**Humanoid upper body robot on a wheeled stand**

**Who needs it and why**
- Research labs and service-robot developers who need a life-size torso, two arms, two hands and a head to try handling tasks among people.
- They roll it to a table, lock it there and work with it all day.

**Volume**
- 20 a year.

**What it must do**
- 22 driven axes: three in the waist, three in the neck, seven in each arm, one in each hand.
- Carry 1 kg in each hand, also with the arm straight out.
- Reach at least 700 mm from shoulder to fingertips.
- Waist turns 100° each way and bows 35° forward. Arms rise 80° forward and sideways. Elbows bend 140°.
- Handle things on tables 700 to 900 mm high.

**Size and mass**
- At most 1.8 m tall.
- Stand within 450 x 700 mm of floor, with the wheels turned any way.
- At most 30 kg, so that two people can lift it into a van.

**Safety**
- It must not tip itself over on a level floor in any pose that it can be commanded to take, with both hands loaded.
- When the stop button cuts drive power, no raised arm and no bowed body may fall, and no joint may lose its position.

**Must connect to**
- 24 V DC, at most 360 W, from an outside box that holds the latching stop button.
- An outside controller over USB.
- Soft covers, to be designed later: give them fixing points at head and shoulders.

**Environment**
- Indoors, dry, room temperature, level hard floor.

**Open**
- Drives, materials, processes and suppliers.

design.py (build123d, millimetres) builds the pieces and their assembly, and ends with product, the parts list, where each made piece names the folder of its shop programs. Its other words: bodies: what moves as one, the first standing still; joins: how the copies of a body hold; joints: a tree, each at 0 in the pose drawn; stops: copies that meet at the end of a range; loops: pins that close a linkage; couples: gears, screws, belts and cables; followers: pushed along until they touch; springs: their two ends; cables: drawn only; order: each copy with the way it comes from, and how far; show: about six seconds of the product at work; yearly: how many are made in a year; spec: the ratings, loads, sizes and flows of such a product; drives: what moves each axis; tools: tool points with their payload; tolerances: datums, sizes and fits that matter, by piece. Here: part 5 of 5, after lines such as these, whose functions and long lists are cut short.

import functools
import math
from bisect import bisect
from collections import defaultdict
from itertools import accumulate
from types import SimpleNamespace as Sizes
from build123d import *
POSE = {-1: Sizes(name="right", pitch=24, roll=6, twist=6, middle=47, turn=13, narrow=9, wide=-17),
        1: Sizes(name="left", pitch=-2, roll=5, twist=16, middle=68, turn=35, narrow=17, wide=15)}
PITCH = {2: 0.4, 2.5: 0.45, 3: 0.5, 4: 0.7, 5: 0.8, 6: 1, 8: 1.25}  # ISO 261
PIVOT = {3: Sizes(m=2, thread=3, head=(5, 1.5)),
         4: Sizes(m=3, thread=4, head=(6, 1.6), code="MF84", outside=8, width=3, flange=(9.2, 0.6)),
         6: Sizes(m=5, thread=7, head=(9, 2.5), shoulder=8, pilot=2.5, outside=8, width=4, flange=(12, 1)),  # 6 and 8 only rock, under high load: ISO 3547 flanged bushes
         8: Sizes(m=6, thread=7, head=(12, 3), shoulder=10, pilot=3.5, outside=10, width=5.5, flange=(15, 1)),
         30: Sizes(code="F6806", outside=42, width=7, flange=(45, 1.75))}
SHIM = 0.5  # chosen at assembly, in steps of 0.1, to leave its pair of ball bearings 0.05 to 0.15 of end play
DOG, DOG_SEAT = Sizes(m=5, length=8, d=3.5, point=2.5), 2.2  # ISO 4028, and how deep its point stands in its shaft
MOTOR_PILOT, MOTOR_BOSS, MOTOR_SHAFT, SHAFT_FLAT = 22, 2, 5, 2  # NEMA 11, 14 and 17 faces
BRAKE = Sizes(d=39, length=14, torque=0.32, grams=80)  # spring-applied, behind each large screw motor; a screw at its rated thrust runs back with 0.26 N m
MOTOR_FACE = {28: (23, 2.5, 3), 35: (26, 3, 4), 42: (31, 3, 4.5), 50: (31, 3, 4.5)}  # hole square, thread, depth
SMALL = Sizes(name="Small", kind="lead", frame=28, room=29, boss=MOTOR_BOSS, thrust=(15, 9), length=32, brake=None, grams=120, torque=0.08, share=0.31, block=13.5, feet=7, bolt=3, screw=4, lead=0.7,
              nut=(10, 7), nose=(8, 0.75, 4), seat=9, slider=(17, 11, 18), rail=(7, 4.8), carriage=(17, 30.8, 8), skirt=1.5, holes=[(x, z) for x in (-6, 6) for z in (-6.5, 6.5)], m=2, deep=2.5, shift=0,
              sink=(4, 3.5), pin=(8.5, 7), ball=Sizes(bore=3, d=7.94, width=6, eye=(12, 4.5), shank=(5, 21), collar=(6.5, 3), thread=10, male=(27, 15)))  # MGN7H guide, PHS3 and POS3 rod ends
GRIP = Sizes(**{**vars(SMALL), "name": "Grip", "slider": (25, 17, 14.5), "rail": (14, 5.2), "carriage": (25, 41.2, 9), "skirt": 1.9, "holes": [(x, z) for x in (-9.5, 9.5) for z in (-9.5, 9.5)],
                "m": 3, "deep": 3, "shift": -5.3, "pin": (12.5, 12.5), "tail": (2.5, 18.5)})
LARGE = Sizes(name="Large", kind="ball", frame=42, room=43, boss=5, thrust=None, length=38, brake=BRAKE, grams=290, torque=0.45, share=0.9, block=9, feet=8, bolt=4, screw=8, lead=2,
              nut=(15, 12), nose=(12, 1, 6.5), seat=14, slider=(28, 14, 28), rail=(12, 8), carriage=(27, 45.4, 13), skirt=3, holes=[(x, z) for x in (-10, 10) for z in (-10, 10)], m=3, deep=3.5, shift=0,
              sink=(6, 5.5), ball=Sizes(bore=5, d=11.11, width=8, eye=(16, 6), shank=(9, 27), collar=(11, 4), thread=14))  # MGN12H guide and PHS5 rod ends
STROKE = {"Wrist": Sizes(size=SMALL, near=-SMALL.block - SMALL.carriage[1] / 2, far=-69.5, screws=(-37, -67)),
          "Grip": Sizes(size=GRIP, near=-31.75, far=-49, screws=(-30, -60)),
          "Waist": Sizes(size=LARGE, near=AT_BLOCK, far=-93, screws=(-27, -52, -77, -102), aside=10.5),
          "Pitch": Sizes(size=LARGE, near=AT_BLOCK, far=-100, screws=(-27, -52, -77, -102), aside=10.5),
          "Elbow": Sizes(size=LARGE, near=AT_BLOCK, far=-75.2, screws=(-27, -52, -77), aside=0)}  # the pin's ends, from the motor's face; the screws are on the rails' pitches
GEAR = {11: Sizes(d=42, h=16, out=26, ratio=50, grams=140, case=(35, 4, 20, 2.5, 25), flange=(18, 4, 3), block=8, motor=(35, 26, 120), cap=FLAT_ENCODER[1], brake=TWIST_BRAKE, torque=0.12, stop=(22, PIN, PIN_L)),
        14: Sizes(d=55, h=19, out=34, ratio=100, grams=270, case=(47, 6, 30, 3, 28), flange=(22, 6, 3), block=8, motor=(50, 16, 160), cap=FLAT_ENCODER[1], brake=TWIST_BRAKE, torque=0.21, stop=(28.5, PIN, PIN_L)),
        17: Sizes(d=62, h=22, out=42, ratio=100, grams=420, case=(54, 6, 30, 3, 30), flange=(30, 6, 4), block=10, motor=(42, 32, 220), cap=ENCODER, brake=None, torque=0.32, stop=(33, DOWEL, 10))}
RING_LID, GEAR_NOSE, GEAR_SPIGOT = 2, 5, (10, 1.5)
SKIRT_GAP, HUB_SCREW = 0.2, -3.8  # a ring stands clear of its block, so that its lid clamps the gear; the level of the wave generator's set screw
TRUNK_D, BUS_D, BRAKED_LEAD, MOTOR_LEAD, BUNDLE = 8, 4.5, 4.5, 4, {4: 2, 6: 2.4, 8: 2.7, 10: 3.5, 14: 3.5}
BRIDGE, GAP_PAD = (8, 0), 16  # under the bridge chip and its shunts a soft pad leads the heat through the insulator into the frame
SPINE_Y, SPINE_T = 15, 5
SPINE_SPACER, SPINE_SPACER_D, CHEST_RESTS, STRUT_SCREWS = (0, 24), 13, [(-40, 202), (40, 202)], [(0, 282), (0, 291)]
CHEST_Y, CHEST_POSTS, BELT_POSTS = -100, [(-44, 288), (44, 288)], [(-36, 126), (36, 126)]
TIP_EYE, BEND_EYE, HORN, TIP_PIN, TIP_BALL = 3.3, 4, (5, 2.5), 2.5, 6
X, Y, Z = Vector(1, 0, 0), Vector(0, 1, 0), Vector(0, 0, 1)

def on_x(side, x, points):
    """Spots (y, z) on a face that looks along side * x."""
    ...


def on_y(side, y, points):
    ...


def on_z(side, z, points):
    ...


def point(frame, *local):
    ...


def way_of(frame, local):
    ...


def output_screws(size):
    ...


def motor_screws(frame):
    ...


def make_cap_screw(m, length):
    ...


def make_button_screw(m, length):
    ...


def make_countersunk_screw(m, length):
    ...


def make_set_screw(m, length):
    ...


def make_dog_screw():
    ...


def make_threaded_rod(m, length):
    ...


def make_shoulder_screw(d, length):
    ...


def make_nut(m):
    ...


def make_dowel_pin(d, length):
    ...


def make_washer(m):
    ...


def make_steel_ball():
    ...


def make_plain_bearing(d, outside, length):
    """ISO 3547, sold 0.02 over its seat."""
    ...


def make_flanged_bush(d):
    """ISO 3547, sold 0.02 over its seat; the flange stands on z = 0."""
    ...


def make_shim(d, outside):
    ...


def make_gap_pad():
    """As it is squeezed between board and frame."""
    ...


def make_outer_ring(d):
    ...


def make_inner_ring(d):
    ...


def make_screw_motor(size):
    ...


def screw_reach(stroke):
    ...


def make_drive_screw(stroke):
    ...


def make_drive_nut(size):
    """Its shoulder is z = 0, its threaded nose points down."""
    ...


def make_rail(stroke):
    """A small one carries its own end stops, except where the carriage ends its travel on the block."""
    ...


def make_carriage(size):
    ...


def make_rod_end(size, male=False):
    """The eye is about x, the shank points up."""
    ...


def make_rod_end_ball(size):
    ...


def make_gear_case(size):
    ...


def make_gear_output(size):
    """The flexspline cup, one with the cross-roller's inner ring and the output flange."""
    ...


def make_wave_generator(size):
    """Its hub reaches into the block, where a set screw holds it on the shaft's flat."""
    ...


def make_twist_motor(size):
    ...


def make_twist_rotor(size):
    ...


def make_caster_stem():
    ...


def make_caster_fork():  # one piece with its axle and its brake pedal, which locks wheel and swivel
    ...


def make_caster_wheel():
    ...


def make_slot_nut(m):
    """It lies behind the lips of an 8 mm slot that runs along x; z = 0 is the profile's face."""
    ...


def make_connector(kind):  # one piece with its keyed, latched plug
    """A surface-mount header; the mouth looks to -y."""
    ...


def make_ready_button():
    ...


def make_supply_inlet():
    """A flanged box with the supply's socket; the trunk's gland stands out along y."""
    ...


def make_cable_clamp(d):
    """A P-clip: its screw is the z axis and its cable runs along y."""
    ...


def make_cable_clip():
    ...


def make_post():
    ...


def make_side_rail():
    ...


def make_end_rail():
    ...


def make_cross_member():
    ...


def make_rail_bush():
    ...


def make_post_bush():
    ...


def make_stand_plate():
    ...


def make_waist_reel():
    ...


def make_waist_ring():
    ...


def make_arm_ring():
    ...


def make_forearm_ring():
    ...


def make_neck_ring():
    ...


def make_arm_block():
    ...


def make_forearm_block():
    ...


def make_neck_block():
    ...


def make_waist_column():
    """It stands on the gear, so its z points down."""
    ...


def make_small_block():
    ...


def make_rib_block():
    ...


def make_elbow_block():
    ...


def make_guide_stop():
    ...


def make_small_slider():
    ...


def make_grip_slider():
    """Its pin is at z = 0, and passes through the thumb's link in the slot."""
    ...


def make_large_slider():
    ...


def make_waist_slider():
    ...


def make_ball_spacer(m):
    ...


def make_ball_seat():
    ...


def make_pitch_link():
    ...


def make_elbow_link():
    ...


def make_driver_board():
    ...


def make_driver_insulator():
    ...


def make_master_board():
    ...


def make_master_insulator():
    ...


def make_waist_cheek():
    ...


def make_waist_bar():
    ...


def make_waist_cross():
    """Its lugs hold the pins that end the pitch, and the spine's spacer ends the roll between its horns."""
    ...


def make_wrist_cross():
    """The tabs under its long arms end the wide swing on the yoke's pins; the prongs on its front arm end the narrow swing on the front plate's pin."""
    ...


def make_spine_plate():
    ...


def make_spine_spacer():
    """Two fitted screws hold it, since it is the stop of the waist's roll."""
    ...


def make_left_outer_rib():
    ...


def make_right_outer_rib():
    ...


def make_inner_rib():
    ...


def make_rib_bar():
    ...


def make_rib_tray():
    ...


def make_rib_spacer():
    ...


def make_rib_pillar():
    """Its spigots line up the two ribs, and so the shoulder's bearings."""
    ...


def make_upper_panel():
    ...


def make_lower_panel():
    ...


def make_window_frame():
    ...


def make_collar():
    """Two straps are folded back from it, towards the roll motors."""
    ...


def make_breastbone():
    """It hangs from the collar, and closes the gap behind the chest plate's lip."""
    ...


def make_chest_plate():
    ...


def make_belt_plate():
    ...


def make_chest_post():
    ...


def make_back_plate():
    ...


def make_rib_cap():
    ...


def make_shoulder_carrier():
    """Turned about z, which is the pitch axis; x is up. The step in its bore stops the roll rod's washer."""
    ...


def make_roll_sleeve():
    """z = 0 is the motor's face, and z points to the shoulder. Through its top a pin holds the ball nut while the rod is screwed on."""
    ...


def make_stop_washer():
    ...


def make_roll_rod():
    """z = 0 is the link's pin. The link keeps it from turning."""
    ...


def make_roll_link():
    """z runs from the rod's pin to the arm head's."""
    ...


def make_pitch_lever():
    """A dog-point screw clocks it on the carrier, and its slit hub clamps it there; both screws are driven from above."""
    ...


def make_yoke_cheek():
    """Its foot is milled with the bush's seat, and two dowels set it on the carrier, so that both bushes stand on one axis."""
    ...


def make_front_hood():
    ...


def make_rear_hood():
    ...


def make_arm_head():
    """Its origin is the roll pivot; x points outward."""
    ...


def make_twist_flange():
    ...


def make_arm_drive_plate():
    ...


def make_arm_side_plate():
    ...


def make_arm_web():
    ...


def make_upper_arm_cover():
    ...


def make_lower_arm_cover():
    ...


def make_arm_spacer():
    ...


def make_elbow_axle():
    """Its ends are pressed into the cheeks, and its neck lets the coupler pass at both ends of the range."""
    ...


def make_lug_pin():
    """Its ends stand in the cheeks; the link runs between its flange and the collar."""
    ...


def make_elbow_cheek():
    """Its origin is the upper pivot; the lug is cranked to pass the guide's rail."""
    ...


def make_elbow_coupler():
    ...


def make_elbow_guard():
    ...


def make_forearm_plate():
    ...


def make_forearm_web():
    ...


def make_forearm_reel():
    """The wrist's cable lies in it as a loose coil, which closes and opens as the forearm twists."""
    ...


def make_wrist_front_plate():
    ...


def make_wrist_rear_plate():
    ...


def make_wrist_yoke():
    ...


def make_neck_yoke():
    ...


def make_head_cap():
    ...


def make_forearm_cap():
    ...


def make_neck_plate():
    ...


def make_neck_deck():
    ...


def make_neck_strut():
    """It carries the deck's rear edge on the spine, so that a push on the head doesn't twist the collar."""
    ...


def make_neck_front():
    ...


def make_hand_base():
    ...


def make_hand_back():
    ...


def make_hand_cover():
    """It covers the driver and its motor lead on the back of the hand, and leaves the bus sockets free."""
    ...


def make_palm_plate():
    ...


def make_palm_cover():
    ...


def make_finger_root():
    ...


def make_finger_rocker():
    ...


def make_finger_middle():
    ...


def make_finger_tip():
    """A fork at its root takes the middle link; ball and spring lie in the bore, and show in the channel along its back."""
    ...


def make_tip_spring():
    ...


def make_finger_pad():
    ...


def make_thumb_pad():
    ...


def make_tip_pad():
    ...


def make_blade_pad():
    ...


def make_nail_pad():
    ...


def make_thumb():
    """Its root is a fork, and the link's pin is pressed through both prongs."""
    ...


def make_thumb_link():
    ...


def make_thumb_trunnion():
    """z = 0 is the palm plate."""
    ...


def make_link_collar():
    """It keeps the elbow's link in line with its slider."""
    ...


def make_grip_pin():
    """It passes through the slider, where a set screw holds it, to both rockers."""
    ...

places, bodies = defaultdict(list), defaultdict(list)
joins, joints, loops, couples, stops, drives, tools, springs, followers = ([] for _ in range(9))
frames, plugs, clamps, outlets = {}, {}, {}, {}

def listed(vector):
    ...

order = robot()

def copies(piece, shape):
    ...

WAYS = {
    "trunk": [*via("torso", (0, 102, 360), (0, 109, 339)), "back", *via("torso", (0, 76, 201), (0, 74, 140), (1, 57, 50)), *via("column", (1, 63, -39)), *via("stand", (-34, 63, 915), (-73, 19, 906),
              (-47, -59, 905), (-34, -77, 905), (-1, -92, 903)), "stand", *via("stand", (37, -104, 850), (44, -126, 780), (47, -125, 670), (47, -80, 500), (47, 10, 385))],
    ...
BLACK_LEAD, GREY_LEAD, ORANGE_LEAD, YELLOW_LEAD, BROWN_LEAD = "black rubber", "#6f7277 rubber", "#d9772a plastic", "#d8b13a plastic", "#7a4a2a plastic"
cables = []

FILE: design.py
def cable(start, end, way=None, limb="", flip=1, d=BUS_D, finish=BLACK_LEAD, aside=0):
    """From a plug along a way to another plug, or to the side of a motor's cap that looks toward it."""
    stations = [(start[0], point(start[1], aside, 0, 0), way_of(start[1], Z))]
    for stop in WAYS.get(way, ()):
        if isinstance(stop, str):
            body, mouths = clamps.get(f"{limb} {stop}") or clamps[stop]
            near, far = sorted(mouths, key=lambda mouth: (mouth.position - stations[-1][1]).length)
            stations += [(body, mouth.position, way_of(far, Z)) for mouth in (near, far)]
        else:
            link, x, y, z = stop
            link = "head" if limb == "head" else f"{limb} {link}" if f"{limb} {link}" in frames else link
            stations.append((link, point(frames[link], flip * x, y, z), None))
    if isinstance(end, str):
        body, faces = outlets[end]
        end = body, max(faces, key=lambda at: way_of(at, Z).dot((stations[-1][1] - at.position).normalized())) * Pos(aside, 0, 0)
    stations.append((end[0], end[1].position, -way_of(end[1], Z)))
    through = []
    for k, (body, p, heading) in enumerate(stations):
        if heading is None:
            a, b = p - stations[k - 1][1], stations[k + 1][1] - p
            heading = (a / a.length ** 2 + b / b.length ** 2).normalized()
        through.append([body, listed(p), listed(heading)])
    cables.append({"d": d, "finish": finish, "through": through})

def open_leads(axis, way, limb="", cores=(4, 4), finishes=(ORANGE_LEAD, YELLOW_LEAD)):
    """A motor's lead in two open bundles: the phases, and the encoder with the brake."""
    for wires, count, finish, aside in zip(("phases", "encoder"), cores, finishes, (-3, 3)):
        cable(plugs[axis][2], axis, f"{way} {wires}", limb, d=BUNDLE[count], finish=finish, aside=aside)


def module_cables(name, limb):
    cable(plugs[name + " b"][0], plugs[name + " a"][0], "module bus", limb, d=BUNDLE[10], finish=BROWN_LEAD)
    for letter in "ab":
        open_leads(f"{name} {letter}", "module " + letter, limb)


cable(plugs["master"][5], plugs["inlet"][0], "trunk", d=TRUNK_D)
cable(plugs["master"][1], plugs["neck yaw"][0], "neck bus")
cable(plugs["neck yaw"][1], plugs["head b"][1], "head bus")
cable(plugs["neck yaw"][2], "neck yaw", "neck motor", d=BUNDLE[14])
module_cables("head", "head")
cable(plugs["waist left"][0], plugs["waist yaw"][0], "column bus")
cable(plugs["waist yaw"][2], "waist yaw", "column motor", d=MOTOR_LEAD)
for side, pose in POSE.items():
    name, left = pose.name, int(side > 0)
    cable(plugs["master"][2 * left], plugs[name + " roll"][1 - left], "roll bus", flip=side)
    cable(plugs[name + " roll"][left], plugs[name + " pitch"][1 - left], "pitch bus", flip=side, d=BUNDLE[10])
    cable(plugs[name + " pitch"][left], plugs["waist " + name][left], "tray bus", flip=side)
    open_leads(name + " roll", name + " roll", cores=(8, 6))  # loops over the motor, which turns with the shoulder's pitch
    for axis, way, d in ((name + " pitch", "pitch motor", BRAKED_LEAD), ("waist " + name, "waist motor", BUNDLE[14])):
        cable(plugs[axis][2], axis, way, flip=side, d=d)
    cable(plugs["master"][3 + left], plugs[name + " arm twist"][1], name + " shoulder bus", name)
    cable(plugs[name + " arm twist"][0], plugs[name + " elbow"][0], "elbow bus", name, d=BUNDLE[10])
    cable(plugs[name + " elbow"][1], plugs[name + " forearm twist"][left], name + " forearm bus", name)
    cable(plugs[name + " forearm twist"][1 - left], plugs[name + " wrist b"][1], name + " wrist bus", name)
    cable(plugs[name + " wrist a"][1], plugs[name + " grip"][1], "hand bus", name, finish=GREY_LEAD)
    module_cables(name + " wrist", name)
    for axis, way in ((name + " arm twist", "arm motor"), (name + " elbow", "elbow motor")):
        cable(plugs[axis][2], axis, way, name, d=BUNDLE[14])
    open_leads(name + " forearm twist", "forearm", name, (8, 6))
    open_leads(name + " grip", "grip", name, finishes=(BLACK_LEAD, BLACK_LEAD))

if __name__ == "__main__":
    assembly = Compound(children=[
        *copies("Cross member", make_cross_member()),  # Cross member
        *copies("Side rail", make_side_rail()),  # Side rail
        *copies("Rail bush", make_rail_bush()),  # Rail bush
        *copies("End rail", make_end_rail()),  # End rail
        *copies("Caster stem", make_caster_stem()),  # Caster stem
        *copies("Caster fork", make_caster_fork()),  # Caster fork
        *copies("Caster wheel", make_caster_wheel()),  # Caster wheel
        *copies("Post", make_post()),  # Post
        *copies("Post bush", make_post_bush()),  # Post bush
        *copies("Supply inlet", make_supply_inlet()),  # Supply inlet
        *copies("Cable clip", make_cable_clip()),  # Cable clip
        *copies("Stand plate", make_stand_plate()),  # Stand plate
        *copies("Cable clamp 8", make_cable_clamp(8)),  # Cable clamp 8
        *copies("Waist reel", make_waist_reel()),  # Waist reel
        *copies("Waist column", make_waist_column()),  # Waist column
        *copies("Twist motor 17", make_twist_motor(17)),  # Twist motor 17
        *copies("Twist rotor 17", make_twist_rotor(17)),  # Twist rotor 17
        *copies("Gear case 17", make_gear_case(17)),  # Gear case 17
        *copies("Gear output 17", make_gear_output(17)),  # Gear output 17
        *copies("Wave generator 17", make_wave_generator(17)),  # Wave generator 17
        *copies("Waist ring", make_waist_ring()),  # Waist ring
        *copies("Driver board", make_driver_board()),  # Driver board
        *copies("Bus connector", make_connector("Bus")),  # Bus connector
        *copies("Motor connector", make_connector("Motor")),  # Motor connector
        *copies("Driver insulator", make_driver_insulator()),  # Driver insulator
        *copies("Gap pad", make_gap_pad()),  # Gap pad
        *copies("Waist cheek", make_waist_cheek()),  # Waist cheek
        *copies("Cable clamp 4.5", make_cable_clamp(BUS_D)),  # Cable clamp 4.5
        *copies("Waist cross", make_waist_cross()),  # Waist cross
        *copies("Spine plate", make_spine_plate()),  # Spine plate
        *copies("Spine spacer", make_spine_spacer()),  # Spine spacer
        *copies("Waist bar", make_waist_bar()),  # Waist bar
        *copies("Inner rib", make_inner_rib()),  # Inner rib
        *copies("Rib bar", make_rib_bar()),  # Rib bar
        *copies("Rib tray", make_rib_tray()),  # Rib tray
        *copies("Rib spacer", make_rib_spacer()),  # Rib spacer
        *copies("Rib pillar", make_rib_pillar()),  # Rib pillar
        *copies("Outer ring 30", make_outer_ring(30)),  # Outer ring 30
        *copies("Inner ring 30", make_inner_ring(30)),  # Inner ring 30
        *copies("Left outer rib", make_left_outer_rib()),  # Left outer rib
        *copies("Right outer rib", make_right_outer_rib()),  # Right outer rib
        *copies("Waist rail", make_rail("Waist")),  # Waist rail
        *copies("Large carriage", make_carriage(LARGE)),  # Large carriage
        *copies("Rib block", make_rib_block()),  # Rib block
        *copies("Guide stop", make_guide_stop()),  # Guide stop
        *copies("Large screw motor", make_screw_motor(LARGE)),  # Large screw motor
        *copies("Waist ball screw", make_drive_screw("Waist")),  # Waist ball screw
        *copies("Large ball nut", make_drive_nut(LARGE)),  # Large ball nut
        *copies("Waist slider", make_waist_slider()),  # Waist slider
        *copies("Large rod end", make_rod_end(LARGE)),  # Large rod end
        *copies("Large rod end ball", make_rod_end_ball(LARGE)),  # Large rod end ball
        *copies("Ball spacer 5", make_ball_spacer(5)),  # Ball spacer 5
        *copies("Pitch rail", make_rail("Pitch")),  # Pitch rail
        *copies("Pitch ball screw", make_drive_screw("Pitch")),  # Pitch ball screw
        *copies("Large slider", make_large_slider()),  # Large slider
        *copies("Pitch lever", make_pitch_lever()),  # Pitch lever
        *copies("Pitch link", make_pitch_link()),  # Pitch link
        *copies("Shoulder carrier", make_shoulder_carrier()),  # Shoulder carrier
        *copies("Yoke cheek", make_yoke_cheek()),  # Yoke cheek
        *copies("Roll sleeve", make_roll_sleeve()),  # Roll sleeve
        *copies("Roll ball screw", make_drive_screw("Roll")),  # Roll ball screw
        *copies("Stop washer", make_stop_washer()),  # Stop washer
        *copies("Roll rod", make_roll_rod()),  # Roll rod
        *copies("Roll link", make_roll_link()),  # Roll link
        *copies("Collar", make_collar()),  # Collar
        *copies("Breastbone", make_breastbone()),  # Breastbone
        *copies("Back plate", make_back_plate()),  # Back plate
        *copies("Master board", make_master_board()),  # Master board
        *copies("Trunk connector", make_connector("Trunk")),  # Trunk connector
        *copies("Ready button", make_ready_button()),  # Ready button
        *copies("Master insulator", make_master_insulator()),  # Master insulator
        *copies("Neck block", make_neck_block()),  # Neck block
        *copies("Twist motor 11", make_twist_motor(11)),  # Twist motor 11
        *copies("Twist rotor 11", make_twist_rotor(11)),  # Twist rotor 11
        *copies("Gear case 11", make_gear_case(11)),  # Gear case 11
        *copies("Gear output 11", make_gear_output(11)),  # Gear output 11
        *copies("Wave generator 11", make_wave_generator(11)),  # Wave generator 11
        *copies("Neck ring", make_neck_ring()),  # Neck ring
        *copies("Neck plate", make_neck_plate()),  # Neck plate
        *copies("Neck deck", make_neck_deck()),  # Neck deck
        *copies("Neck strut", make_neck_strut()),  # Neck strut
        *copies("Neck front", make_neck_front()),  # Neck front
        *copies("Neck yoke", make_neck_yoke()),  # Neck yoke
        *copies("Ball seat", make_ball_seat()),  # Ball seat
        *copies("Ball spacer 3", make_ball_spacer(3)),  # Ball spacer 3
        *copies("Wrist front plate", make_wrist_front_plate()),  # Wrist front plate
        *copies("Wrist rail", make_rail("Wrist")),  # Wrist rail
        *copies("Small carriage", make_carriage(SMALL)),  # Small carriage
        *copies("Small block", make_small_block()),  # Small block
        *copies("Small screw motor", make_screw_motor(SMALL)),  # Small screw motor
        *copies("Wrist lead screw", make_drive_screw("Wrist")),  # Wrist lead screw
        *copies("Small lead nut", make_drive_nut(SMALL)),  # Small lead nut
        *copies("Small slider", make_small_slider()),  # Small slider
        *copies("Male rod end", make_rod_end(SMALL, male=True)),  # Male rod end
        *copies("Male rod end ball", make_rod_end_ball(SMALL)),  # Male rod end ball
        *copies("Small rod end", make_rod_end(SMALL)),  # Small rod end
        *copies("Small rod end ball", make_rod_end_ball(SMALL)),  # Small rod end ball
        *copies("Wrist rear plate", make_wrist_rear_plate()),  # Wrist rear plate
        *copies("Head cap", make_head_cap()),  # Head cap
        *copies("Wrist cross", make_wrist_cross()),  # Wrist cross
        *copies("Outer ring 4", make_outer_ring(4)),  # Outer ring 4
        *copies("Inner ring 4", make_inner_ring(4)),  # Inner ring 4
        *copies("Chest post", make_chest_post()),  # Chest post
        *copies("Chest plate", make_chest_plate()),  # Chest plate
        *copies("Belt plate", make_belt_plate()),  # Belt plate
        *copies("Upper panel", make_upper_panel()),  # Upper panel
        *copies("Lower panel", make_lower_panel()),  # Lower panel
        *copies("Window frame", make_window_frame()),  # Window frame
        *copies("Rib cap", make_rib_cap()),  # Rib cap
        *copies("Arm block", make_arm_block()),  # Arm block
        *copies("Twist motor 14", make_twist_motor(14)),  # Twist motor 14
        *copies("Twist rotor 14", make_twist_rotor(14)),  # Twist rotor 14
        *copies("Gear case 14", make_gear_case(14)),  # Gear case 14
        *copies("Gear output 14", make_gear_output(14)),  # Gear output 14
        *copies("Wave generator 14", make_wave_generator(14)),  # Wave generator 14
        *copies("Arm ring", make_arm_ring()),  # Arm ring
        *copies("Twist flange", make_twist_flange()),  # Twist flange
        *copies("Arm head", make_arm_head()),  # Arm head
        *copies("Arm drive plate", make_arm_drive_plate()),  # Arm drive plate
        *copies("Elbow rail", make_rail("Elbow")),  # Elbow rail
        *copies("Elbow block", make_elbow_block()),  # Elbow block
        *copies("Elbow ball screw", make_drive_screw("Elbow")),  # Elbow ball screw
        *copies("Elbow cheek", make_elbow_cheek()),  # Elbow cheek
        *copies("Elbow axle", make_elbow_axle()),  # Elbow axle
        *copies("Lug pin", make_lug_pin()),  # Lug pin
        *copies("Elbow link", make_elbow_link()),  # Elbow link
        *copies("Link collar", make_link_collar()),  # Link collar
        *copies("Elbow coupler", make_elbow_coupler()),  # Elbow coupler
        *copies("Arm web", make_arm_web()),  # Arm web
        *copies("Arm spacer", make_arm_spacer()),  # Arm spacer
        *copies("Arm side plate", make_arm_side_plate()),  # Arm side plate
        *copies("Upper arm cover", make_upper_arm_cover()),  # Upper arm cover
        *copies("Lower arm cover", make_lower_arm_cover()),  # Lower arm cover
        *copies("Forearm block", make_forearm_block()),  # Forearm block
        *copies("Forearm ring", make_forearm_ring()),  # Forearm ring
        *copies("Forearm reel", make_forearm_reel()),  # Forearm reel
        *copies("Forearm cap", make_forearm_cap()),  # Forearm cap
        *copies("Forearm web", make_forearm_web()),  # Forearm web
        *copies("Forearm plate", make_forearm_plate()),  # Forearm plate
        *copies("Hand back", make_hand_back()),  # Hand back
        *copies("Grip rail", make_rail("Grip")),  # Grip rail
        *copies("Grip carriage", make_carriage(GRIP)),  # Grip carriage
        *copies("Grip lead screw", make_drive_screw("Grip")),  # Grip lead screw
        *copies("Grip slider", make_grip_slider()),  # Grip slider
        *copies("Grip pin", make_grip_pin()),  # Grip pin
        *copies("Hand base", make_hand_base()),  # Hand base
        *copies("Thumb", make_thumb()),  # Thumb
        *copies("Thumb pad", make_thumb_pad()),  # Thumb pad
        *copies("Blade pad", make_blade_pad()),  # Blade pad
        *copies("Nail pad", make_nail_pad()),  # Nail pad
        *copies("Thumb link", make_thumb_link()),  # Thumb link
        *copies("Finger middle", make_finger_middle()),  # Finger middle
        *copies("Finger tip", make_finger_tip()),  # Finger tip
        *copies("Tip spring", make_tip_spring()),  # Tip spring
        *copies("Steel ball", make_steel_ball()),  # Steel ball
        *copies("Tip pad", make_tip_pad()),  # Tip pad
        *copies("Finger pad", make_finger_pad()),  # Finger pad
        *copies("Finger root", make_finger_root()),  # Finger root
        *copies("Palm plate", make_palm_plate()),  # Palm plate
        *copies("Finger rocker", make_finger_rocker()),  # Finger rocker
        *copies("Thumb trunnion", make_thumb_trunnion()),  # Thumb trunnion
        *copies("Palm cover", make_palm_cover()),  # Palm cover
        *copies("Hand cover", make_hand_cover()),  # Hand cover
        *copies("Wrist yoke", make_wrist_yoke()),  # Wrist yoke
        *copies("Front hood", make_front_hood()),  # Front hood
        *copies("Rear hood", make_rear_hood()),  # Rear hood
        *copies("Elbow guard", make_elbow_guard()),  # Elbow guard
        *copies("Button screw M2.5x12", make_button_screw(2.5, 12)),  # Button screw M2.5x12
        *copies("Button screw M2.5x25", make_button_screw(2.5, 25)),  # Button screw M2.5x25
        *copies("Button screw M2.5x4", make_button_screw(2.5, 4)),  # Button screw M2.5x4
        *copies("Button screw M2.5x6", make_button_screw(2.5, 6)),  # Button screw M2.5x6
        *copies("Button screw M2.5x8", make_button_screw(2.5, 8)),  # Button screw M2.5x8
        *copies("Button screw M3x10", make_button_screw(3, 10)),  # Button screw M3x10
        *copies("Button screw M3x12", make_button_screw(3, 12)),  # Button screw M3x12
        *copies("Button screw M3x14", make_button_screw(3, 14)),  # Button screw M3x14
        *copies("Button screw M3x16", make_button_screw(3, 16)),  # Button screw M3x16
        *copies("Button screw M3x25", make_button_screw(3, 25)),  # Button screw M3x25
        *copies("Button screw M3x28", make_button_screw(3, 28)),  # Button screw M3x28
        *copies("Button screw M3x30", make_button_screw(3, 30)),  # Button screw M3x30
        *copies("Button screw M3x5", make_button_screw(3, 5)),  # Button screw M3x5
        *copies("Button screw M3x6", make_button_screw(3, 6)),  # Button screw M3x6
        *copies("Button screw M3x8", make_button_screw(3, 8)),  # Button screw M3x8
        *copies("Button screw M4x10", make_button_screw(4, 10)),  # Button screw M4x10
        *copies("Button screw M4x12", make_button_screw(4, 12)),  # Button screw M4x12
        *copies("Button screw M4x8", make_button_screw(4, 8)),  # Button screw M4x8
        *copies("Button screw M5x16", make_button_screw(5, 16)),  # Button screw M5x16
        *copies("Button screw M5x25", make_button_screw(5, 25)),  # Button screw M5x25
        *copies("Button screw M8x50", make_button_screw(8, 50)),  # Button screw M8x50
        *copies("Cap screw M2.5x16", make_cap_screw(2.5, 16)),  # Cap screw M2.5x16
        *copies("Cap screw M2x16", make_cap_screw(2, 16)),  # Cap screw M2x16
        *copies("Cap screw M2x6", make_cap_screw(2, 6)),  # Cap screw M2x6
        *copies("Cap screw M3x10", make_cap_screw(3, 10)),  # Cap screw M3x10
        *copies("Cap screw M3x20", make_cap_screw(3, 20)),  # Cap screw M3x20
        *copies("Cap screw M3x6", make_cap_screw(3, 6)),  # Cap screw M3x6
        *copies("Cap screw M3x8", make_cap_screw(3, 8)),  # Cap screw M3x8
        *copies("Cap screw M4x14", make_cap_screw(4, 14)),  # Cap screw M4x14
        *copies("Cap screw M5x16", make_cap_screw(5, 16)),  # Cap screw M5x16
        *copies("Cap screw M8x80", make_cap_screw(8, 80)),  # Cap screw M8x80
        *copies("Countersunk screw M3x12", make_countersunk_screw(3, 12)),  # Countersunk screw M3x12
        *copies("Countersunk screw M3x8", make_countersunk_screw(3, 8)),  # Countersunk screw M3x8
        *copies("Countersunk screw M8x30", make_countersunk_screw(8, 30)),  # Countersunk screw M8x30
        *copies("Dog screw", make_dog_screw()),  # Dog screw
        *copies("Dowel pin 2.5x10", make_dowel_pin(2.5, 10)),  # Dowel pin 2.5x10
        *copies("Dowel pin 3x10", make_dowel_pin(3, 10)),  # Dowel pin 3x10
        *copies("Dowel pin 3x16", make_dowel_pin(3, 16)),  # Dowel pin 3x16
        *copies("Dowel pin 3x6", make_dowel_pin(3, 6)),  # Dowel pin 3x6
        *copies("Dowel pin 5x10", make_dowel_pin(5, 10)),  # Dowel pin 5x10
        *copies("Dowel pin 5x12", make_dowel_pin(5, 12)),  # Dowel pin 5x12
        *copies("Dowel pin 5x16", make_dowel_pin(5, 16)),  # Dowel pin 5x16
        *copies("Dowel pin 6x16", make_dowel_pin(6, 16)),  # Dowel pin 6x16
        *copies("Flanged bush 6", make_flanged_bush(6)),  # Flanged bush 6
        *copies("Flanged bush 8", make_flanged_bush(8)),  # Flanged bush 8
        *copies("Nut M3", make_nut(3)),  # Nut M3
        *copies("Nut M5", make_nut(5)),  # Nut M5
        *copies("Plain bearing 10x12x5", make_plain_bearing(10, 12, 5)),  # Plain bearing 10x12x5
        *copies("Plain bearing 18x20x25", make_plain_bearing(18, 20, 25)),  # Plain bearing 18x20x25
        *copies("Plain bearing 6x8x5", make_plain_bearing(6, 8, 5)),  # Plain bearing 6x8x5
        *copies("Plain bearing 8x10x5", make_plain_bearing(8, 10, 5)),  # Plain bearing 8x10x5
        *copies("Set screw M3x4", make_set_screw(3, 4)),  # Set screw M3x4
        *copies("Set screw M3x5", make_set_screw(3, 5)),  # Set screw M3x5
        *copies("Shim 30x33", make_shim(30, 33)),  # Shim 30x33
        *copies("Shim 4x6", make_shim(4, 6)),  # Shim 4x6
        *copies("Shoulder screw 3x2.4", make_shoulder_screw(3, 2.4)),  # Shoulder screw 3x2.4
        *copies("Shoulder screw 3x3.4", make_shoulder_screw(3, 3.4)),  # Shoulder screw 3x3.4
        *copies("Shoulder screw 4x4.5", make_shoulder_screw(4, 4.5)),  # Shoulder screw 4x4.5
        *copies("Shoulder screw 6x8", make_shoulder_screw(6, 8)),  # Shoulder screw 6x8
        *copies("Shoulder screw 8x10", make_shoulder_screw(8, 10)),  # Shoulder screw 8x10
        *copies("Shoulder screw 8x8", make_shoulder_screw(8, 8)),  # Shoulder screw 8x8
        *copies("Slot nut M4", make_slot_nut(4)),  # Slot nut M4
        *copies("Slot nut M8", make_slot_nut(8)),  # Slot nut M8
        *copies("Threaded rod M5x60", make_threaded_rod(5, 60)),  # Threaded rod M5x60
        *copies("Washer M3", make_washer(3)),  # Washer M3
        *copies("Washer M5", make_washer(5)),  # Washer M5
    ])

ALU, STRONG_ALU, SHEET, PROFILE, STEEL, BAR_STEEL = "aluminium 6061-T6", "aluminium 7075-T6", "aluminium 5052-H32", "aluminium 6063-T6", "stainless steel 304", "stainless steel 303"
BLACK, BLUE, GREY, BRIGHT = "#1b1c1f anodised aluminium", "#1496d2 anodised aluminium", "#a9acb0 anodised aluminium", "aluminium"
MADE = {
    (PROFILE, BLACK): ["Post", "Side rail", "End rail", "Cross member"],
    (ALU, BLACK): ["Stand plate", "Waist column", "Waist ring", "Arm block", "Forearm block", "Neck block", "Rib bar", "Rib tray", "Yoke cheek", "Arm head", "Twist flange", "Arm drive plate", "Arm side plate", "Arm web",
                   "Forearm plate", "Forearm web", "Forearm cap", "Wrist front plate", "Wrist rear plate", "Head cap", "Neck front", "Hand base", "Hand back", "Roll sleeve"],
    (ALU, BLUE): ["Arm ring", "Forearm ring", "Neck ring", "Small block", "Rib block", "Elbow block", "Finger root", "Finger tip"],
    (STRONG_ALU, BLACK): ["Elbow cheek", "Rail bush", "Post bush"],
    (STRONG_ALU, BLUE): ["Palm plate"],
    (STRONG_ALU, GREY): ["Roll rod", "Lug pin"],
    (ALU, BRIGHT): ["Waist cheek", "Spine plate", "Left outer rib", "Right outer rib", "Inner rib", "Rib spacer", "Rib pillar", "Chest post", "Small slider", "Grip slider", "Arm spacer", "Neck plate", "Neck deck",
                    "Neck strut", "Breastbone", "Pitch link", "Elbow link"],
    (STRONG_ALU, BRIGHT): ["Large slider", "Waist slider", "Guide stop", "Pitch lever", "Waist bar", "Spine spacer", "Elbow axle", "Elbow coupler", "Thumb", "Finger middle", "Shoulder carrier", "Roll link", "Waist cross",
                           "Wrist cross"],
    (SHEET, BRIGHT): ["Upper panel", "Lower panel", "Window frame", "Collar", "Chest plate", "Belt plate", "Back plate"],
    (SHEET, BLACK): ["Wrist yoke", "Neck yoke"],
    (STEEL, "stainless steel"): ["Finger rocker", "Thumb link", "Stop washer"],
    (BAR_STEEL, "stainless steel"): ["Thumb trunnion"],
    ("alloy steel 42CrMo4", "blackened steel"): ["Grip pin", "Ball seat", "Ball spacer 3", "Ball spacer 5"],
    ("spring steel", "steel"): ["Tip spring"],
    ("acetal (POM)", "black plastic"): ["Driver insulator", "Master insulator", "Link collar"],
    ("PA12", "#2a2b2e plastic"): ["Front hood", "Rear hood", "Rib cap", "Upper arm cover", "Lower arm cover", "Palm cover", "Hand cover"],
    ("PA12", "#f0ecdc plastic"): ["Waist reel", "Forearm reel", "Elbow guard"],
    ("rubber", "#e2d24a rubber"): ["Finger pad", "Tip pad", "Thumb pad"],
    ("rubber", "#c9cbcd rubber"): ["Blade pad", "Nail pad"],
    ("FR4", "#12608f plastic"): ["Driver board", "Master board"],
}
pieces = {name: {"folder": name.lower().replace(" ", "_"), "material": material, "finish": finish} for (material, finish), names in MADE.items() for name in names}


def threads(spots, d, depth, male=False, pitch=None):
    return [{"male": male, "d": d, "pitch": pitch or PITCH[d], "from": listed(spot.position), "to": listed(point(spot, 0, 0, -depth))} for spot in spots]


def buy(name, what, finish, grams, tapped=(), material="steel"):
    pieces[name] = {"bought": what, "finish": finish, "material": material, "grams": round(grams, 2), **({"threads": tapped} if tapped else {})}


ORIGIN = [Location()]
for name in places:
    kind, _, size = name.rpartition(" ")
    standard = {"Cap screw": "ISO4762", "Button screw": "ISO7380", "Countersunk screw": "ISO10642", "Set screw": "ISO4026", "Threaded rod": "ROD", "Nut": "ISO4032", "Dowel pin": "ISO2338", "Washer": "ISO7089"}.get(kind)
    if standard:
        pieces[name] = {"bought": f"{standard} {size}", "finish": "stainless steel"}
    elif kind == "Shoulder screw":
        d, length = map(float, size.split("x"))
        buy(name, f"hardened low-head shoulder screw {size}, M{PIVOT[d].m}, class 10.9", "stainless steel", d * d * (length + 7) / 160, threads([Pos(0, 0, -length)], PIVOT[d].m, PIVOT[d].thread, True))
    elif kind == "Plain bearing":
        d, outside, length = map(float, size.split("x"))
        buy(name, f"steel-backed PTFE plain bearing {size}, ISO 3547", "steel", (outside ** 2 - d ** 2) * length / 180)
    elif kind == "Flanged bush":
        p = PIVOT[int(size)]
        buy(name, f"steel-backed PTFE flanged plain bearing {size}x{p.outside}x{p.width}, ISO 3547", "steel", p.outside * p.width / 30)
    elif kind == "Shim":
        d, outside = map(float, size.split("x"))
        buy(name, f"shim ring {size}x{SHIM}, from a set in steps of 0.1", "steel", (outside ** 2 - d ** 2) * SHIM / 160)
    elif kind == "Cable clamp":
        buy(name, f"nylon P-clip {size} mm", "black plastic", 0.1 + float(size) / 20, material="PA6")
pieces["Steel ball"] = {"bought": f"BALL {TIP_BALL}"}
buy("Dog screw", f"dog-point set screw M{DOG.m}x{DOG.length}, ISO 4028, 45H", "blackened steel", 0.8, threads(ORIGIN, DOG.m, DOG.length - DOG.point, True))
buy("Gap pad", f"silicone thermal gap pad {GAP_PAD} x {GAP_PAD} x 2.5, 6 W/m K", "#8a8d92 rubber", 1.5, material="silicone rubber")
for d, grams in ((4, 0.7), (30, 27)):
    for ring, share in (("Outer", 0.65), ("Inner", 0.35)):
        buy(f"{ring} ring {d}", f"flanged ball bearing {PIVOT[d].code}ZZ", "steel", grams * share)
for size, amps, more in ((SMALL, 1, "self-locking in a bronze nut, 4 x 12 x 4 angular contact thrust bearing pair for 750 N"), (LARGE, 2, f"707A thrust bearing pair, spring-applied brake 24 V 5 W {BRAKE.torque} N m")):
    what = f"{size.kind} screw stepper motor {size.frame} mm 24 V {size.torque} N m {amps} A with encoder, screw {size.screw} x {size.lead}, {more}"
    ball = f"rod end bearing PHS{size.ball.bore}, M{size.ball.bore}"
    buy(f"{size.name} screw motor", what, "#202124 paint", 0.75 * size.grams + BRAKE.grams * (size is LARGE), threads(on_z(-1, 0, motor_screws(size.frame)), *MOTOR_FACE[size.frame][1:]))
    buy(f"{size.name} {size.kind} nut", what, "steel" if size is LARGE else "bronze", size.screw ** 2 / 4, threads(ORIGIN, size.nose[0], size.nose[2], True, size.nose[1]), "steel" if size is LARGE else "phosphor bronze")
    buy(f"{size.name} rod end", ball, "stainless steel", size.ball.bore ** 3 / 9, threads([Pos(0, 0, size.ball.shank[1])], size.ball.bore, size.ball.thread))
    buy(f"{size.name} rod end ball", ball, "chrome", size.ball.d ** 3 / 350)
    for stroke in [name for name, s in STROKE.items() if s.size.kind == size.kind] + ["Roll"] * (size is LARGE):
        buy(f"{stroke} {size.kind} screw", what, "steel", 0.25 * size.grams + size.screw ** 2 * screw_reach(stroke) / 190)
for size, code in ((SMALL, "MGN7H, 4.8 N m, with an end stop"), (GRIP, "MGW7H, 15.5 N m, with end stops"), (LARGE, "MGN12H, 36 N m")):
    guide = f"miniature linear guide {code}, rail tapped from below"
    buy(f"{size.name} carriage", guide, "stainless steel", math.prod(size.carriage) / 300, threads(on_y(1, size.carriage[2] - size.room / 2, size.holes), size.m, size.deep))
    for stroke, s in STROKE.items():
        if s.size is size:
            buy(f"{stroke} rail", guide, "stainless steel", (s.near - s.far + size.carriage[1]) * math.prod(size.rail) / 150, threads(on_y(-1, -size.room / 2, [(0, z) for z in s.screws]), size.bolt, size.rail[1]))
MALE = f"male rod end bearing POS{SMALL.ball.bore}, M{SMALL.ball.bore}"
buy("Male rod end", MALE, "stainless steel", 2.3, threads([Pos(0, 0, SMALL.ball.male[0])], SMALL.ball.bore, SMALL.ball.male[1], True))
buy("Male rod end ball", MALE, "chrome", SMALL.ball.d ** 3 / 350)
for size, g in GEAR.items():
    gear, motor = f"strain wave gear unit size {size}, {g.ratio}:1, with cross-roller output bearing", f"stepper motor {g.motor[0]} x {g.motor[1]} mm 24 V {g.torque} N m 1.2 A with encoder"
    motor += f", spring-applied brake 24 V 5 W {g.brake.torque} N m" if g.brake else ""
    buy(f"Gear case {size}", gear, "steel", 0.55 * g.grams)
    buy(f"Gear output {size}", gear, "steel", 0.35 * g.grams, threads(on_z(1, g.h + GEAR_NOSE, output_screws(size)), g.flange[2], 8))
    buy(f"Wave generator {size}", gear, "steel", 0.1 * g.grams, threads(on_x(1, 6, [(0, HUB_SCREW)]), 3, 6 - MOTOR_SHAFT / 2))
    buy(f"Twist motor {size}", motor, "#202124 paint", 0.75 * g.motor[2] + (g.brake.grams if g.brake else 0), threads(on_z(-1, 0, motor_screws(g.motor[0])), *MOTOR_FACE[g.motor[0]][1:]))
    buy(f"Twist rotor {size}", motor, "steel", 0.25 * g.motor[2])
CASTER = "swivel caster 50 mm with brake, M8 stem"
buy("Caster stem", CASTER, "blackened steel", 35, threads([Pos(0, 0, 8)], 8, 8, True))
buy("Caster fork", CASTER, "blackened steel", 70)
buy("Caster wheel", CASTER, "black rubber", 45, material="rubber")
for m in (4, 8):
    buy(f"Slot nut M{m}", f"T-slot nut, 8 mm slot, M{m}", "zinc steel", 8, threads([Pos(0, 0, -0.4)], m, 7))
for kind, what, grams in (("Bus", "Molex Pico-SPOX 10-way", 0.6), ("Motor", "JST GH 14-way", 0.8), ("Trunk", "Molex Micro-Fit 3.0 12-way", 4)):
    buy(f"{kind} connector", f"{what} surface-mount header with its plug", "#f2f0e8 plastic", grams, material="tinned brass in PA")
buy("Ready button", "tactile push button with a green 12 mm cap, 24 V 50 mA", "#2fae5a plastic", 2, material="tinned brass in PA")
buy("Supply inlet", "flanged 12-pole inlet socket 24 V 16 A with cable gland", "black plastic", 30, material="PA6")
buy("Cable clip", "nylon cable clip 10 mm", "#cfe0d4 plastic", 1, material="PA6")
for size, piece in ((SMALL, "Small slider"), (SMALL, "Grip slider"), (LARGE, "Large slider"), (LARGE, "Waist slider")):
    pieces[piece]["threads"] = threads([Pos(0, 0, size.seat)], size.nose[0], size.nose[2] + 2 * size.nose[1], pitch=size.nose[1])
pieces["Chest post"]["threads"] = threads([Pos(0, 0, -1.2)], 4, 4.8, True)
pieces["Spine plate"]["threads"] = threads(on_y(1, SPINE_T / 2, CHEST_POSTS + CHEST_RESTS + BELT_POSTS), 4, SPINE_T)

REACH = {"waist yaw": -30, "waist pitch": 16, "neck pitch": -36, "right shoulder pitch": 32, "left shoulder pitch": 56, "right elbow": -24, "left elbow": -44, "left arm twist": -12,
         "left forearm twist": 30, "right wrist narrow": -9, "left wrist narrow": -17, "right wrist wide": 20, "left wrist wide": -10}
GRASP = {**REACH, "right grip": 46, "left grip": 46}
CARRY = {**GRASP, "waist yaw": 30, "waist pitch": -4, "waist roll": 3, "neck yaw": 30, "neck pitch": -10, "right elbow": 0, "left elbow": -20, "right wrist wide": 34, "left wrist wide": 6}
PRESENT = {"waist yaw": 10, "waist roll": -7, "neck yaw": -40, "neck pitch": -12, "neck roll": 10, "right shoulder pitch": 20, "left shoulder pitch": 36, "right shoulder roll": 50, "left shoulder roll": 50,
           "right arm twist": -45, "left arm twist": 35, "left elbow": -20, "right forearm twist": -60, "left forearm twist": 70, "left wrist narrow": -17, "left wrist wide": -20}
SHOW = (REACH, 1.5), (GRASP, 0.8), (CARRY, 2.2), (PRESENT, 1.8), ({}, 1.2)

product = {
    "name": "Humanoid upper body robot on a wheeled stand",
    "yearly": 20,
    "pieces": pieces,
    "bodies": dict(bodies),
    "joins": joins,
    "joints": joints,
    "loops": loops,
    "couples": couples,
    "stops": stops,
    "springs": springs,
    "followers": followers,
    "drives": drives,
    "tools": tools,
    # These pieces are screwed together, with a bar through the pivots' seats, and their dowel holes reamed through both; the free side is then opened, and they stay a set.
    "tolerances": {"together": [["Waist column", "Waist cheek"], ["Arm block", "Arm drive plate"], ["Arm block", "Arm side plate"]]},
    # Rails, from the outside box by the inlet and the 12-core trunk to the master board, and on with the CAN pair in the 10-core bus from driver to driver:
    #   Drives, 24 V 15 A, held to 11.9 A by the controller so that all rails together stay within 360 W, behind the box's fuse and one pole of the stop button's contactor; four contacts a pole in the trunk. A 27 V shunt regulator with a 100 W resistor takes what the motors
    #     give back. The master board divides it by 6.3 A fuses into five branches, each on three 2.5 A contacts and three AWG24 cores a pole.
    #   Brakes, 24 V 2.7 A, behind a second pole of the contactor and a 4 A fuse. The master board divides it by 1 A fuses into the same five branches, each on one 2.5 A contact and one AWG26 core. On the robot it is joined to no other rail, so a motor that generates can't hold a brake open.
    #   Logic, 24 V 0.4 A, from a battery-buffered feed ahead of the contactor, by a 1 A fuse. Each board's step-down converter makes 3.3 V 0.3 A of it, for controller, transceiver and encoder,
    #     so all 22 positions outlast a stop or a power cut. The master board senses the rails of drives and brakes, and disables every bridge when either drops.
    # Branches. Neck yaw, head b, head a. Each side: shoulder roll, shoulder pitch, waist screw, and on the left the waist yaw (4.6 A at the most).
    #   Each arm: arm twist, elbow, forearm twist, wrist b, wrist a, grip. The master board terminates the CAN star.
    # Each of the 22 motors (2 A, 1.2 A or 1 A a phase, at the peak) and its encoder has a driver of its own, and a lead from that driver's motor connector.
    # The thirteen brakes (24 V 0.2 A) are on the same leads. Two transistors on each driver keep its brake shut while the bridge is disabled or has tripped, and a watchdog disables the bridge
    #   of a controller that hangs. Without current the brakes hold the waist's pitch and roll, the shoulders' roll, the twists of upper arms and forearms and the neck's yaw, and the lead screws lock wrists, the neck's swings and grips. The waist's yaw rests on its gear. At elbows and shoulder pitch the 0.32 N m brakes have too little in hand; 0.47 N m is needed there.
    # The robot is switched off parked, upright and with hanging arms. Only from there does each axis run to its stop at low current and take its zero.
    # The ready button lies on the master board; USB to the outside controller runs in the trunk. There are no fans.
    "cables": cables,
    "order": order,
    "show": [{"move": {d["joint"]: move.get(d["joint"], 0) for d in drives}, "seconds": seconds} for move, seconds in SHOW],
    "spec": {"grams": 23600, "volts": 24, "watts": 360},  # the mass is an estimate: 13.3 kg of upper body and 10.3 kg of stand
}
